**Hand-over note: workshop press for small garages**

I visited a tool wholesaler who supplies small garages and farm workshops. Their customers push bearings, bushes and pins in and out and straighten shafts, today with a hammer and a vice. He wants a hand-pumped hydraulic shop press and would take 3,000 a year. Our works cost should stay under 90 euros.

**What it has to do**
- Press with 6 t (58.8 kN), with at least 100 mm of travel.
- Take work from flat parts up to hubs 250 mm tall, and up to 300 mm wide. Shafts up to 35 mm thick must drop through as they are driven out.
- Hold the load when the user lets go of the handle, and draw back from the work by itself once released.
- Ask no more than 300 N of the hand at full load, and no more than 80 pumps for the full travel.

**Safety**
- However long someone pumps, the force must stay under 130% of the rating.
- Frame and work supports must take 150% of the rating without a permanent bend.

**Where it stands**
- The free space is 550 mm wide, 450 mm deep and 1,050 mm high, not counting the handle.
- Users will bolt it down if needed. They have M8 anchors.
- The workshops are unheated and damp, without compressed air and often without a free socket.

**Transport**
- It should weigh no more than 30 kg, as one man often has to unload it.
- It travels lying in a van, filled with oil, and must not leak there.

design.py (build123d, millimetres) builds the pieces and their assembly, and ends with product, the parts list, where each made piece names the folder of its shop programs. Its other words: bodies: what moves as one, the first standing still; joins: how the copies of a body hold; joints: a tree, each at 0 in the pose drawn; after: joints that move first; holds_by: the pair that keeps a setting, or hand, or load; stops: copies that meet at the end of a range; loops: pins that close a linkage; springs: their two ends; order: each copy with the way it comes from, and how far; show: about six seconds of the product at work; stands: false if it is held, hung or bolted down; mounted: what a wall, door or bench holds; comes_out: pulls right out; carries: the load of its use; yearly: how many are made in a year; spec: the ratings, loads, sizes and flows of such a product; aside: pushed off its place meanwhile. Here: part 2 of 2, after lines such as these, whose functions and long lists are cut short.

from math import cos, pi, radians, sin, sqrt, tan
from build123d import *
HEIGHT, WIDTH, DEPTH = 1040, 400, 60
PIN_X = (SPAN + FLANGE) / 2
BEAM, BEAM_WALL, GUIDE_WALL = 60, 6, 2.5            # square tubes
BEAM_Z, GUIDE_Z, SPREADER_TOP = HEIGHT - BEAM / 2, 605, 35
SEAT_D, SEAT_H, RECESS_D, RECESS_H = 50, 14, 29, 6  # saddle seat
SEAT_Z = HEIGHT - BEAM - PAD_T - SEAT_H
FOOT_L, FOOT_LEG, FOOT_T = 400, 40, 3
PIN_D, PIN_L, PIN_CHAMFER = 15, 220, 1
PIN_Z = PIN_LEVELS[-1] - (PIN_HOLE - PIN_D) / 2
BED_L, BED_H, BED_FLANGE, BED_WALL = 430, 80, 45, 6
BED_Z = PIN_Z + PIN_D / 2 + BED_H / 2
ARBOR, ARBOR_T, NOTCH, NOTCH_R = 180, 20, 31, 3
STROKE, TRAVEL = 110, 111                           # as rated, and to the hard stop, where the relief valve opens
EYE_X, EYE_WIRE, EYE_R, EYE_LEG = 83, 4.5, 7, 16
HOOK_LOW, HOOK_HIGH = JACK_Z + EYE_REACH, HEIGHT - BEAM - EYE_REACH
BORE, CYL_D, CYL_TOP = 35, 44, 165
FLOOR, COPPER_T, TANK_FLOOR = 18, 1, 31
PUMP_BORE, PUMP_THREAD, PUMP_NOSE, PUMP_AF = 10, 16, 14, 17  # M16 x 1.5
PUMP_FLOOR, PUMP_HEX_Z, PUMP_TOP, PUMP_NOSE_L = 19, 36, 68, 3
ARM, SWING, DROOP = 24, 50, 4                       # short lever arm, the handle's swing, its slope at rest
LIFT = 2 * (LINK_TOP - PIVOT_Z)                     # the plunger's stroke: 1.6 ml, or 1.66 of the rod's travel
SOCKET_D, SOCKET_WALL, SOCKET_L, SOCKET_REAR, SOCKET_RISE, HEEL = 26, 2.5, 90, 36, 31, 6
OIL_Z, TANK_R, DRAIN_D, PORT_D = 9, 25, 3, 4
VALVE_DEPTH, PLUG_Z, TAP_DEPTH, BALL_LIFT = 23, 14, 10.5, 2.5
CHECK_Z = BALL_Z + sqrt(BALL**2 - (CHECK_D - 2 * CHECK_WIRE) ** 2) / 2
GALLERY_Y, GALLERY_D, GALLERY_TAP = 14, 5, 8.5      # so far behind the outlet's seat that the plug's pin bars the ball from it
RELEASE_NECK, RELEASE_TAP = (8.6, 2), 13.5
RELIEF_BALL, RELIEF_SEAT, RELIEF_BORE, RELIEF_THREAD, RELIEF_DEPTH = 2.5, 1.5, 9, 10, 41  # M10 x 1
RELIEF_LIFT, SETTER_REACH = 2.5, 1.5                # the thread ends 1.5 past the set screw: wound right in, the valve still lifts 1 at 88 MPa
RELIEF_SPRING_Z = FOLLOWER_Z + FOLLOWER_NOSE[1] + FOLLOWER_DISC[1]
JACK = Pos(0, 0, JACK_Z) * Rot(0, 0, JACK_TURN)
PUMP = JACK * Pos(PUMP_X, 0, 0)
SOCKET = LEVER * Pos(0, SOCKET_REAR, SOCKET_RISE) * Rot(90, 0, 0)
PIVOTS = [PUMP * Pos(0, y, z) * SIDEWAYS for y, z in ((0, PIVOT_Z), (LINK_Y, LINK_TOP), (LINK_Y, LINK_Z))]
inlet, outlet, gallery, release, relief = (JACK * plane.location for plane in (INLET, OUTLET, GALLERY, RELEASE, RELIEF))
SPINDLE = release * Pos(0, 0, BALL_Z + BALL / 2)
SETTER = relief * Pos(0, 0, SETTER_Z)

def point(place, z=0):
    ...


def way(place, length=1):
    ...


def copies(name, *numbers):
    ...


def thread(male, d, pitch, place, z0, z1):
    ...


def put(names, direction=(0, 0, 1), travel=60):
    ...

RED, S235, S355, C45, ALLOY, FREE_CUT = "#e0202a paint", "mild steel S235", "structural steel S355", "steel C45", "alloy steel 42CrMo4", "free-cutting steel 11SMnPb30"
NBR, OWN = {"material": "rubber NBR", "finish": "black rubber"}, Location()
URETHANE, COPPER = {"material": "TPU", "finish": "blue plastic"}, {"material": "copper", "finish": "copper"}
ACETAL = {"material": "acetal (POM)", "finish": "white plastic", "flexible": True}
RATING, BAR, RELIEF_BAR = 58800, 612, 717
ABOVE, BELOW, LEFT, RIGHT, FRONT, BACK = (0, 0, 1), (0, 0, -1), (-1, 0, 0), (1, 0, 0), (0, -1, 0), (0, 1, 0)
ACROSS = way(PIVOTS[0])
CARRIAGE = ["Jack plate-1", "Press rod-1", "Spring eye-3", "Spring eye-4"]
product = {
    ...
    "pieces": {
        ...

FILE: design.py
        "Pivot pin": {"bought": "hardened clevis pin 8 x 24, grooved for a clip", "material": C45, "finish": "zinc steel"},
        "Gallery plug": {"bought": "ISO4762 M6x8"},
        "Relief cap": {"bought": "DIN 908 screw plug M10x1", "material": C45, "finish": RED, "threads": [thread(True, RELIEF_THREAD, 1, OWN, 0, -8)]},
        **{name: {"bought": f"DIN 7603 copper sealing washer {size} x 1", **COPPER}
           for name, size in (("Pump washer", "10 x 14"), ("Relief washer", "10 x 14"), ("Valve washer", "8 x 11.5"), ("Gallery washer", "6 x 10"))},

        "Piston seal": {"bought": "polyurethane U-cup 27 x 35 x 6, 93 Shore A", **URETHANE},
        "Plunger seal": {"bought": "polyurethane O-ring 6.5 x 2, 90 Shore A", **URETHANE},
        "Cylinder seal": {"bought": "NBR O-ring 35 x 1.5, 90 Shore A", **NBR},
        "Ram seal": {"bought": "ORING 28x2", **NBR}, "Release seal": {"bought": "ORING 4.5x1.5", **NBR},
        "Piston back-up ring": {"bought": "scarf-cut acetal back-up ring 27 x 35 x 1.5", **ACETAL},
        "Plunger back-up ring": {"bought": "scarf-cut acetal back-up ring 6.7 x 10 x 1.2", **ACETAL},
        "Bottom gasket": {"bought": "NBR flat gasket 55 x 60 x 2", **NBR}, "Top gasket": {"bought": "NBR flat gasket 42 x 48 x 2", **NBR},
        "Fill plug": {"bought": "solid NBR filler plug for an 8 mm hole", **NBR},
    },
    "bodies": {
        "frame": ["Top beam-1"],
        "left pin": ["Support pin-1"],
        "right pin": ["Support pin-2"],
        "bed": [*copies("Bed channel", 1, 2), *copies("Bed spacer", 1, 2), *copies("Tie bolt", 1, 2), *copies("Washer", 5, 6, 7, 8),
                *copies("Nut", 1, 2), *copies("Arbor plate", 1, 2)],
        "jack": [*CARRIAGE, *copies("Jack screw", 1, 2), "Jack base-1", "Cylinder seal-1", "Cylinder-1", "Bottom gasket-1", "Shell-1", "Fill plug-1",
                 "Top gasket-1", "Top nut-1", "Ram seal-1", "Pump washer-1", "Pump body-1", "Link pin-1", *copies("Valve plug", 1, 2),
                 *copies("Valve washer", 1, 2), "Gallery plug-1", "Gallery washer-1", *copies("Check spring", 1, 2),
                 "Relief spring-1", "Relief screw-1", "Relief washer-1", "Relief cap-1"],
        "plunger": ["Plunger-1", "Plunger seal-1", "Plunger back-up ring-1", "Pivot pin-1", "Clip-1"],
        "link": ["Link-1", "Pivot pin-2", "Clip-2"],
        "socket": ["Socket-1", *copies("Socket lug", 1, 2)],
        "handle": ["Handle-1"],
        "release screw": ["Release screw-1", "Release seal-1", "Cross pin-1"],
        "inlet ball": ["Valve ball-1"],
        "outlet ball": ["Valve ball-2"],
        "release ball": ["Valve ball-3"],
        "relief ball": ["Relief ball-1", "Relief follower-1"],
    },
    "joins": [  # the nuts are projection welded, the other welds are MIG; those of rod and foot plates are dressed flush
        *[[f"Weld nut-{n}", f"Foot plate-{(n + 1) // 2}", "weld"] for n in (1, 2, 3, 4)],
        *[[beam, upright, "weld"] for beam in ("Top beam-1", "Guide beam-1", "Spreader-1") for upright in copies("Upright", 1, 2)],
        *[[f"Foot plate-{n}", f"Upright-{n}", "weld"] for n in (1, 2)],
        *[[piece, "Top beam-1", "weld"] for piece in ("Thrust plate-1", "Spring eye-1", "Spring eye-2")],
        *[[piece, "Jack plate-1", "weld"] for piece in CARRIAGE[1:]],
        ["Saddle seat-1", "Thrust plate-1", "weld"], *[[lug, "Socket-1", "weld"] for lug in copies("Socket lug", 1, 2)],
        ["Cross pin-1", "Release screw-1", "press"], ["Link pin-1", "Jack base-1", "press"], ["Fill plug-1", "Shell-1", "snap"], ["Piston seal-1", "Ram-1", "snap"],
        *[[plate, bed, "rests"] for plate in copies("Arbor plate", 1, 2) for bed in copies("Bed channel", 1, 2)],
    ],
    "joints": [
        {"name": "press", "type": "slide", "on": "frame", "moves": "jack", "at": point(JACK), "axis": BELOW, "range": [0, TRAVEL]},
        {"name": "plunger", "type": "slide", "on": "jack", "moves": "plunger", "at": point(PUMP, PUMP_TOP), "axis": ABOVE, "range": [0, LIFT]},
        {"name": "pump", "type": "hinge", "on": "plunger", "moves": "socket", "at": point(PIVOTS[0]), "axis": way(PIVOTS[0], -1), "range": [0, SWING], "holds_by": "hand"},
        {"name": "link", "type": "hinge", "on": "jack", "moves": "link", "at": point(PIVOTS[2]), "axis": ACROSS},
        {"name": "handle", "type": "slide", "on": "socket", "moves": "handle", "at": point(SOCKET), "axis": way(SOCKET), "range": [0, SOCKET_L + 5], "comes_out": True},
        {"name": "release", "type": "screw", "on": "jack", "moves": "release screw", "at": point(SPINDLE), "axis": way(SPINDLE), "pitch": 1,
         "range": [0, 360 * RELEASE_TAP], "comes_out": True},  # two turns open it fully
        {"name": "inlet", "type": "slide", "on": "jack", "moves": "inlet ball", "at": point(inlet), "axis": way(inlet), "range": [0, BALL_LIFT], "holds_by": "load"},
        {"name": "outlet", "type": "slide", "on": "jack", "moves": "outlet ball", "at": point(outlet), "axis": way(outlet), "range": [0, BALL_LIFT], "holds_by": "load"},
        {"name": "drain", "type": "slide", "on": "jack", "moves": "release ball", "at": point(release), "axis": way(release), "range": [0, 2], "holds_by": "load", "after": {"release": 720}},
        {"name": "relief", "type": "slide", "on": "jack", "moves": "relief ball", "at": point(relief), "axis": way(relief), "range": [0, RELIEF_LIFT], "holds_by": "load"},
        *[{"name": name, "type": "slide", "on": "frame", "moves": name, "at": (x, 0, PIN_Z), "axis": FRONT, "range": [0, PIN_L], "comes_out": True}
          for name, x in (("left pin", -PIN_X), ("right pin", PIN_X))],
        {"name": "bed", "type": "slide", "on": "frame", "moves": "bed", "at": (0, 0, BED_Z), "axis": ABOVE,
         "range": [FOOT_LEG + BED_H / 2 - BED_Z, GUIDE_Z - BEAM / 2 - BED_Z - BED_H / 2 - ARBOR_T],
         "after": {"left pin": PIN_L, "right pin": PIN_L}, "holds_by": ["Support pin-1", "Bed channel-1"]},
    ],
    "loops": [{"between": ["socket", "link"], "at": point(PIVOTS[1]), "axis": ACROSS}],

    "stops": [
        {"joint": "press", "at": 0, "between": ["Ram-1", "Jack base-1"]},
        {"joint": "press", "at": TRAVEL, "between": ["Ram-1", "Top nut-1"]},
        {"joint": "inlet", "at": BALL_LIFT, "between": ["Valve ball-1", "Valve plug-1"]},
        {"joint": "outlet", "at": BALL_LIFT, "between": ["Valve ball-2", "Valve plug-2"]},
        {"joint": "relief", "at": RELIEF_LIFT, "between": ["Relief follower-1", "Relief screw-1"]},
        {"joint": "pump", "at": 0, "between": ["Socket lug-1", "Pump body-1"]},
        {"joint": "pump", "at": SWING, "between": ["Socket-1", "Link-1"]},
    ],

    "springs": [
        *[{"copy": f"Return spring-{n}", "from": ["jack", (x, 0, HOOK_LOW)], "to": ["frame", (x, 0, HOOK_HIGH)]} for n, x in ((1, -EYE_X), (2, EYE_X))],
        {"copy": "Check spring-1", "from": ["inlet ball", point(inlet, CHECK_Z)], "to": ["jack", point(inlet, PLUG_Z)]},
        {"copy": "Check spring-2", "from": ["outlet ball", point(outlet, CHECK_Z)], "to": ["jack", point(outlet, PLUG_Z)]},
        {"copy": "Relief spring-1", "from": ["relief ball", point(relief, RELIEF_SPRING_Z)], "to": ["jack", point(SETTER)]},
    ],
    "order": [
        {"group": "left plate", "steps": [put("Foot plate-1"), put("Weld nut-1, Weld nut-2", RIGHT)]},
        {"group": "right plate", "steps": [put("Foot plate-2"), put("Weld nut-3, Weld nut-4", LEFT)]},
        {"group": "frame", "steps": [
            put("Top beam-1"), put("Thrust plate-1", BELOW), put("Saddle seat-1", BELOW), put("Spring eye-1, Spring eye-2", BELOW),
            put("Upright-1", LEFT), put("Guide beam-1", FRONT, 90), put("Spreader-1", FRONT, 90), put("Upright-2", RIGHT),
            put("@left plate", LEFT), put("@right plate", RIGHT)]},
        {"group": "carriage", "steps": [put("Jack plate-1"), put("Press rod-1", BELOW), put("Spring eye-3, Spring eye-4")]},
        {"group": "socket", "steps": [put("Socket-1"), put("Socket lug-1, Socket lug-2", way(SOCKET, -1), 100)]},
        {"group": "ram", "steps": [put("Ram-1"), put("Piston back-up ring-1", BELOW), put("Piston seal-1", BELOW)]},
        {"group": "nut", "steps": [put("Top nut-1"), put("Ram seal-1"), put("Top gasket-1", BELOW)]},
        {"group": "plunger", "steps": [put("Plunger-1"), put("Plunger back-up ring-1", BELOW), put("Plunger seal-1", BELOW)]},
        {"group": "release", "steps": [put("Release screw-1"), put("Cross pin-1", ACROSS), put("Release seal-1", way(SPINDLE, -1))]},
        {"group": "jack", "steps": [
            put("Jack base-1"),
            *[put(f"{name}-{n}", way(at)) for n, at in ((1, inlet), (2, outlet)) for name in ("Valve ball", "Check spring", "Valve washer", "Valve plug")],
            put("Gallery washer-1", ACROSS), put("Gallery plug-1", ACROSS), put("Valve ball-3", way(release)), put("@release", way(release)),
            *[put(f"Relief {name}-1", way(relief)) for name in ("ball", "follower", "spring", "screw", "washer", "cap")],
            put("Pump washer-1"), put("Pump body-1"), put("@plunger"), put("Cylinder seal-1"), put("Cylinder-1"), put("@ram", travel=170),
            put("Bottom gasket-1", travel=180), put("Shell-1", travel=180), put("@nut"), put("Extension screw-1"), put("Fill plug-1", way(outlet)),
            put("Link-1"), put("Link pin-1", ACROSS), put("@socket", travel=140),
            put("Pivot pin-1, Pivot pin-2", ACROSS), put("Clip-1", way(outlet, -1)), put("Clip-2", way(outlet))]},
        put("@frame"),
        put("Foot-1", LEFT), put("Washer-1, Washer-2", LEFT), put("Foot bolt-1, Foot bolt-2", LEFT),
        put("Foot-2", RIGHT), put("Washer-3, Washer-4", RIGHT), put("Foot bolt-3, Foot bolt-4", RIGHT),
        put("Support pin-1, Support pin-2", FRONT, PIN_L), put("Bed channel-1", FRONT, 120),
        put("Washer-5, Washer-6", FRONT), put("Tie bolt-1, Tie bolt-2", FRONT, 120), put("Bed spacer-1, Bed spacer-2", BACK, 100),
        put("Bed channel-2", BACK, 120), put("Washer-7, Washer-8", BACK), put("Nut-1, Nut-2", BACK),
        {"put": ["@carriage"], "path": [(0, 0, 115), (0, -150, 0)]},
        {"put": ["@jack"], "path": [(0, 0, -10), (0, -200, 0)], "aside": {name: (0, 0, -12) for name in CARRIAGE}},
        put("Return spring-1, Return spring-2", BACK, 100),  # each is hooked into its upper eye and stretched down to the lower
        *[{"put": [f"Jack screw-{n}"], "path": [(0, 0, -30), (0, y, 0)]} for n, y in ((1, 100), (2, -100))],
        put("Arbor plate-1", FRONT, 200), put("Arbor plate-2", FRONT, 200), put("Handle-1", way(SOCKET), 100),
    ],
    "stands": False,
    "mounted": copies("Foot", 1, 2),  # by the user's floor anchors
    "carries": [{"on": copies("Arbor plate", 1, 2), "newtons": 500}],  # the weight of the work
    "spec": {
        "size": [WIDTH + 2 * FOOT_LEG, None, HEIGHT],
        "grams": 35700,
        "work": [{"drive": "press", "by": "fluid", "out": "press", "travel": STROKE, "newtons": RATING, "rated": RELIEF_BAR / 10 * pi * BORE**2 / 4},
                 {"drive": "pump", "by": "arm", "out": "plunger", "travel": 20, "newtons": RATING * (PUMP_BORE / BORE) ** 2}],
        "loads": [{"on": "Arbor plate-1", "newtons": RATING / 2, "way": BELOW, "at": (-NOTCH - 10, 0, BED_Z + BED_H / 2 + ARBOR_T)},
                  {"on": "Arbor plate-2", "newtons": RATING / 2, "way": BELOW, "at": (NOTCH + 10, 0, BED_Z + BED_H / 2 + ARBOR_T)},
                  {"on": "Saddle seat-1", "newtons": RATING, "way": ABOVE, "at": (0, 0, SEAT_Z + RECESS_H)},
                  {"joint": "pump", "newtons": 270},  # when the relief opens; 230 at the rating
                  {"in": "Cylinder-1", "bar": RELIEF_BAR}, {"in": "Pump body-1", "bar": RELIEF_BAR}],
        "flows": [{"of": "oil", "bar": 1, "in": point(JACK * Pos(TANK_R, 0, 0), TANK_FLOOR - 2), "out": point(PUMP, PUMP_FLOOR - 1),
                   "open": {"inlet": BALL_LIFT}, "shut": {"inlet": 0}, "bore": 1.5},
                  {"of": "oil", "bar": BAR, "in": point(PUMP, PUMP_FLOOR - 1), "out": point(JACK * Pos(0, GALLERY_Y, 0), FLOOR - 1),
                   "open": {"outlet": BALL_LIFT}, "shut": {"outlet": 0}, "bore": 1.5},
                  {"of": "oil", "bar": BAR, "in": point(JACK, FLOOR - 1), "out": point(JACK * Pos(0, -TANK_R, 0), TANK_FLOOR - 2),
                   "open": {"release": 720, "drain": 2}, "shut": {"release": 0, "drain": 0}, "bore": 1}],
    },
    "show": [
        *[step for stroke in (1, 2, 3) for step in ({"move": {"pump": SWING, "inlet": BALL_LIFT, "outlet": 0}, "seconds": 0.6},
                                                    {"move": {"pump": 0, "inlet": 0, "outlet": BALL_LIFT, "press": stroke * 25}, "seconds": 0.7})],
        {"move": {"release": 720, "outlet": 0}, "seconds": 0.6}, {"move": {"press": 0, "drain": 2}, "seconds": 1.2},
        {"move": {"release": 0, "drain": 0}, "seconds": 0.5},
    ],
}
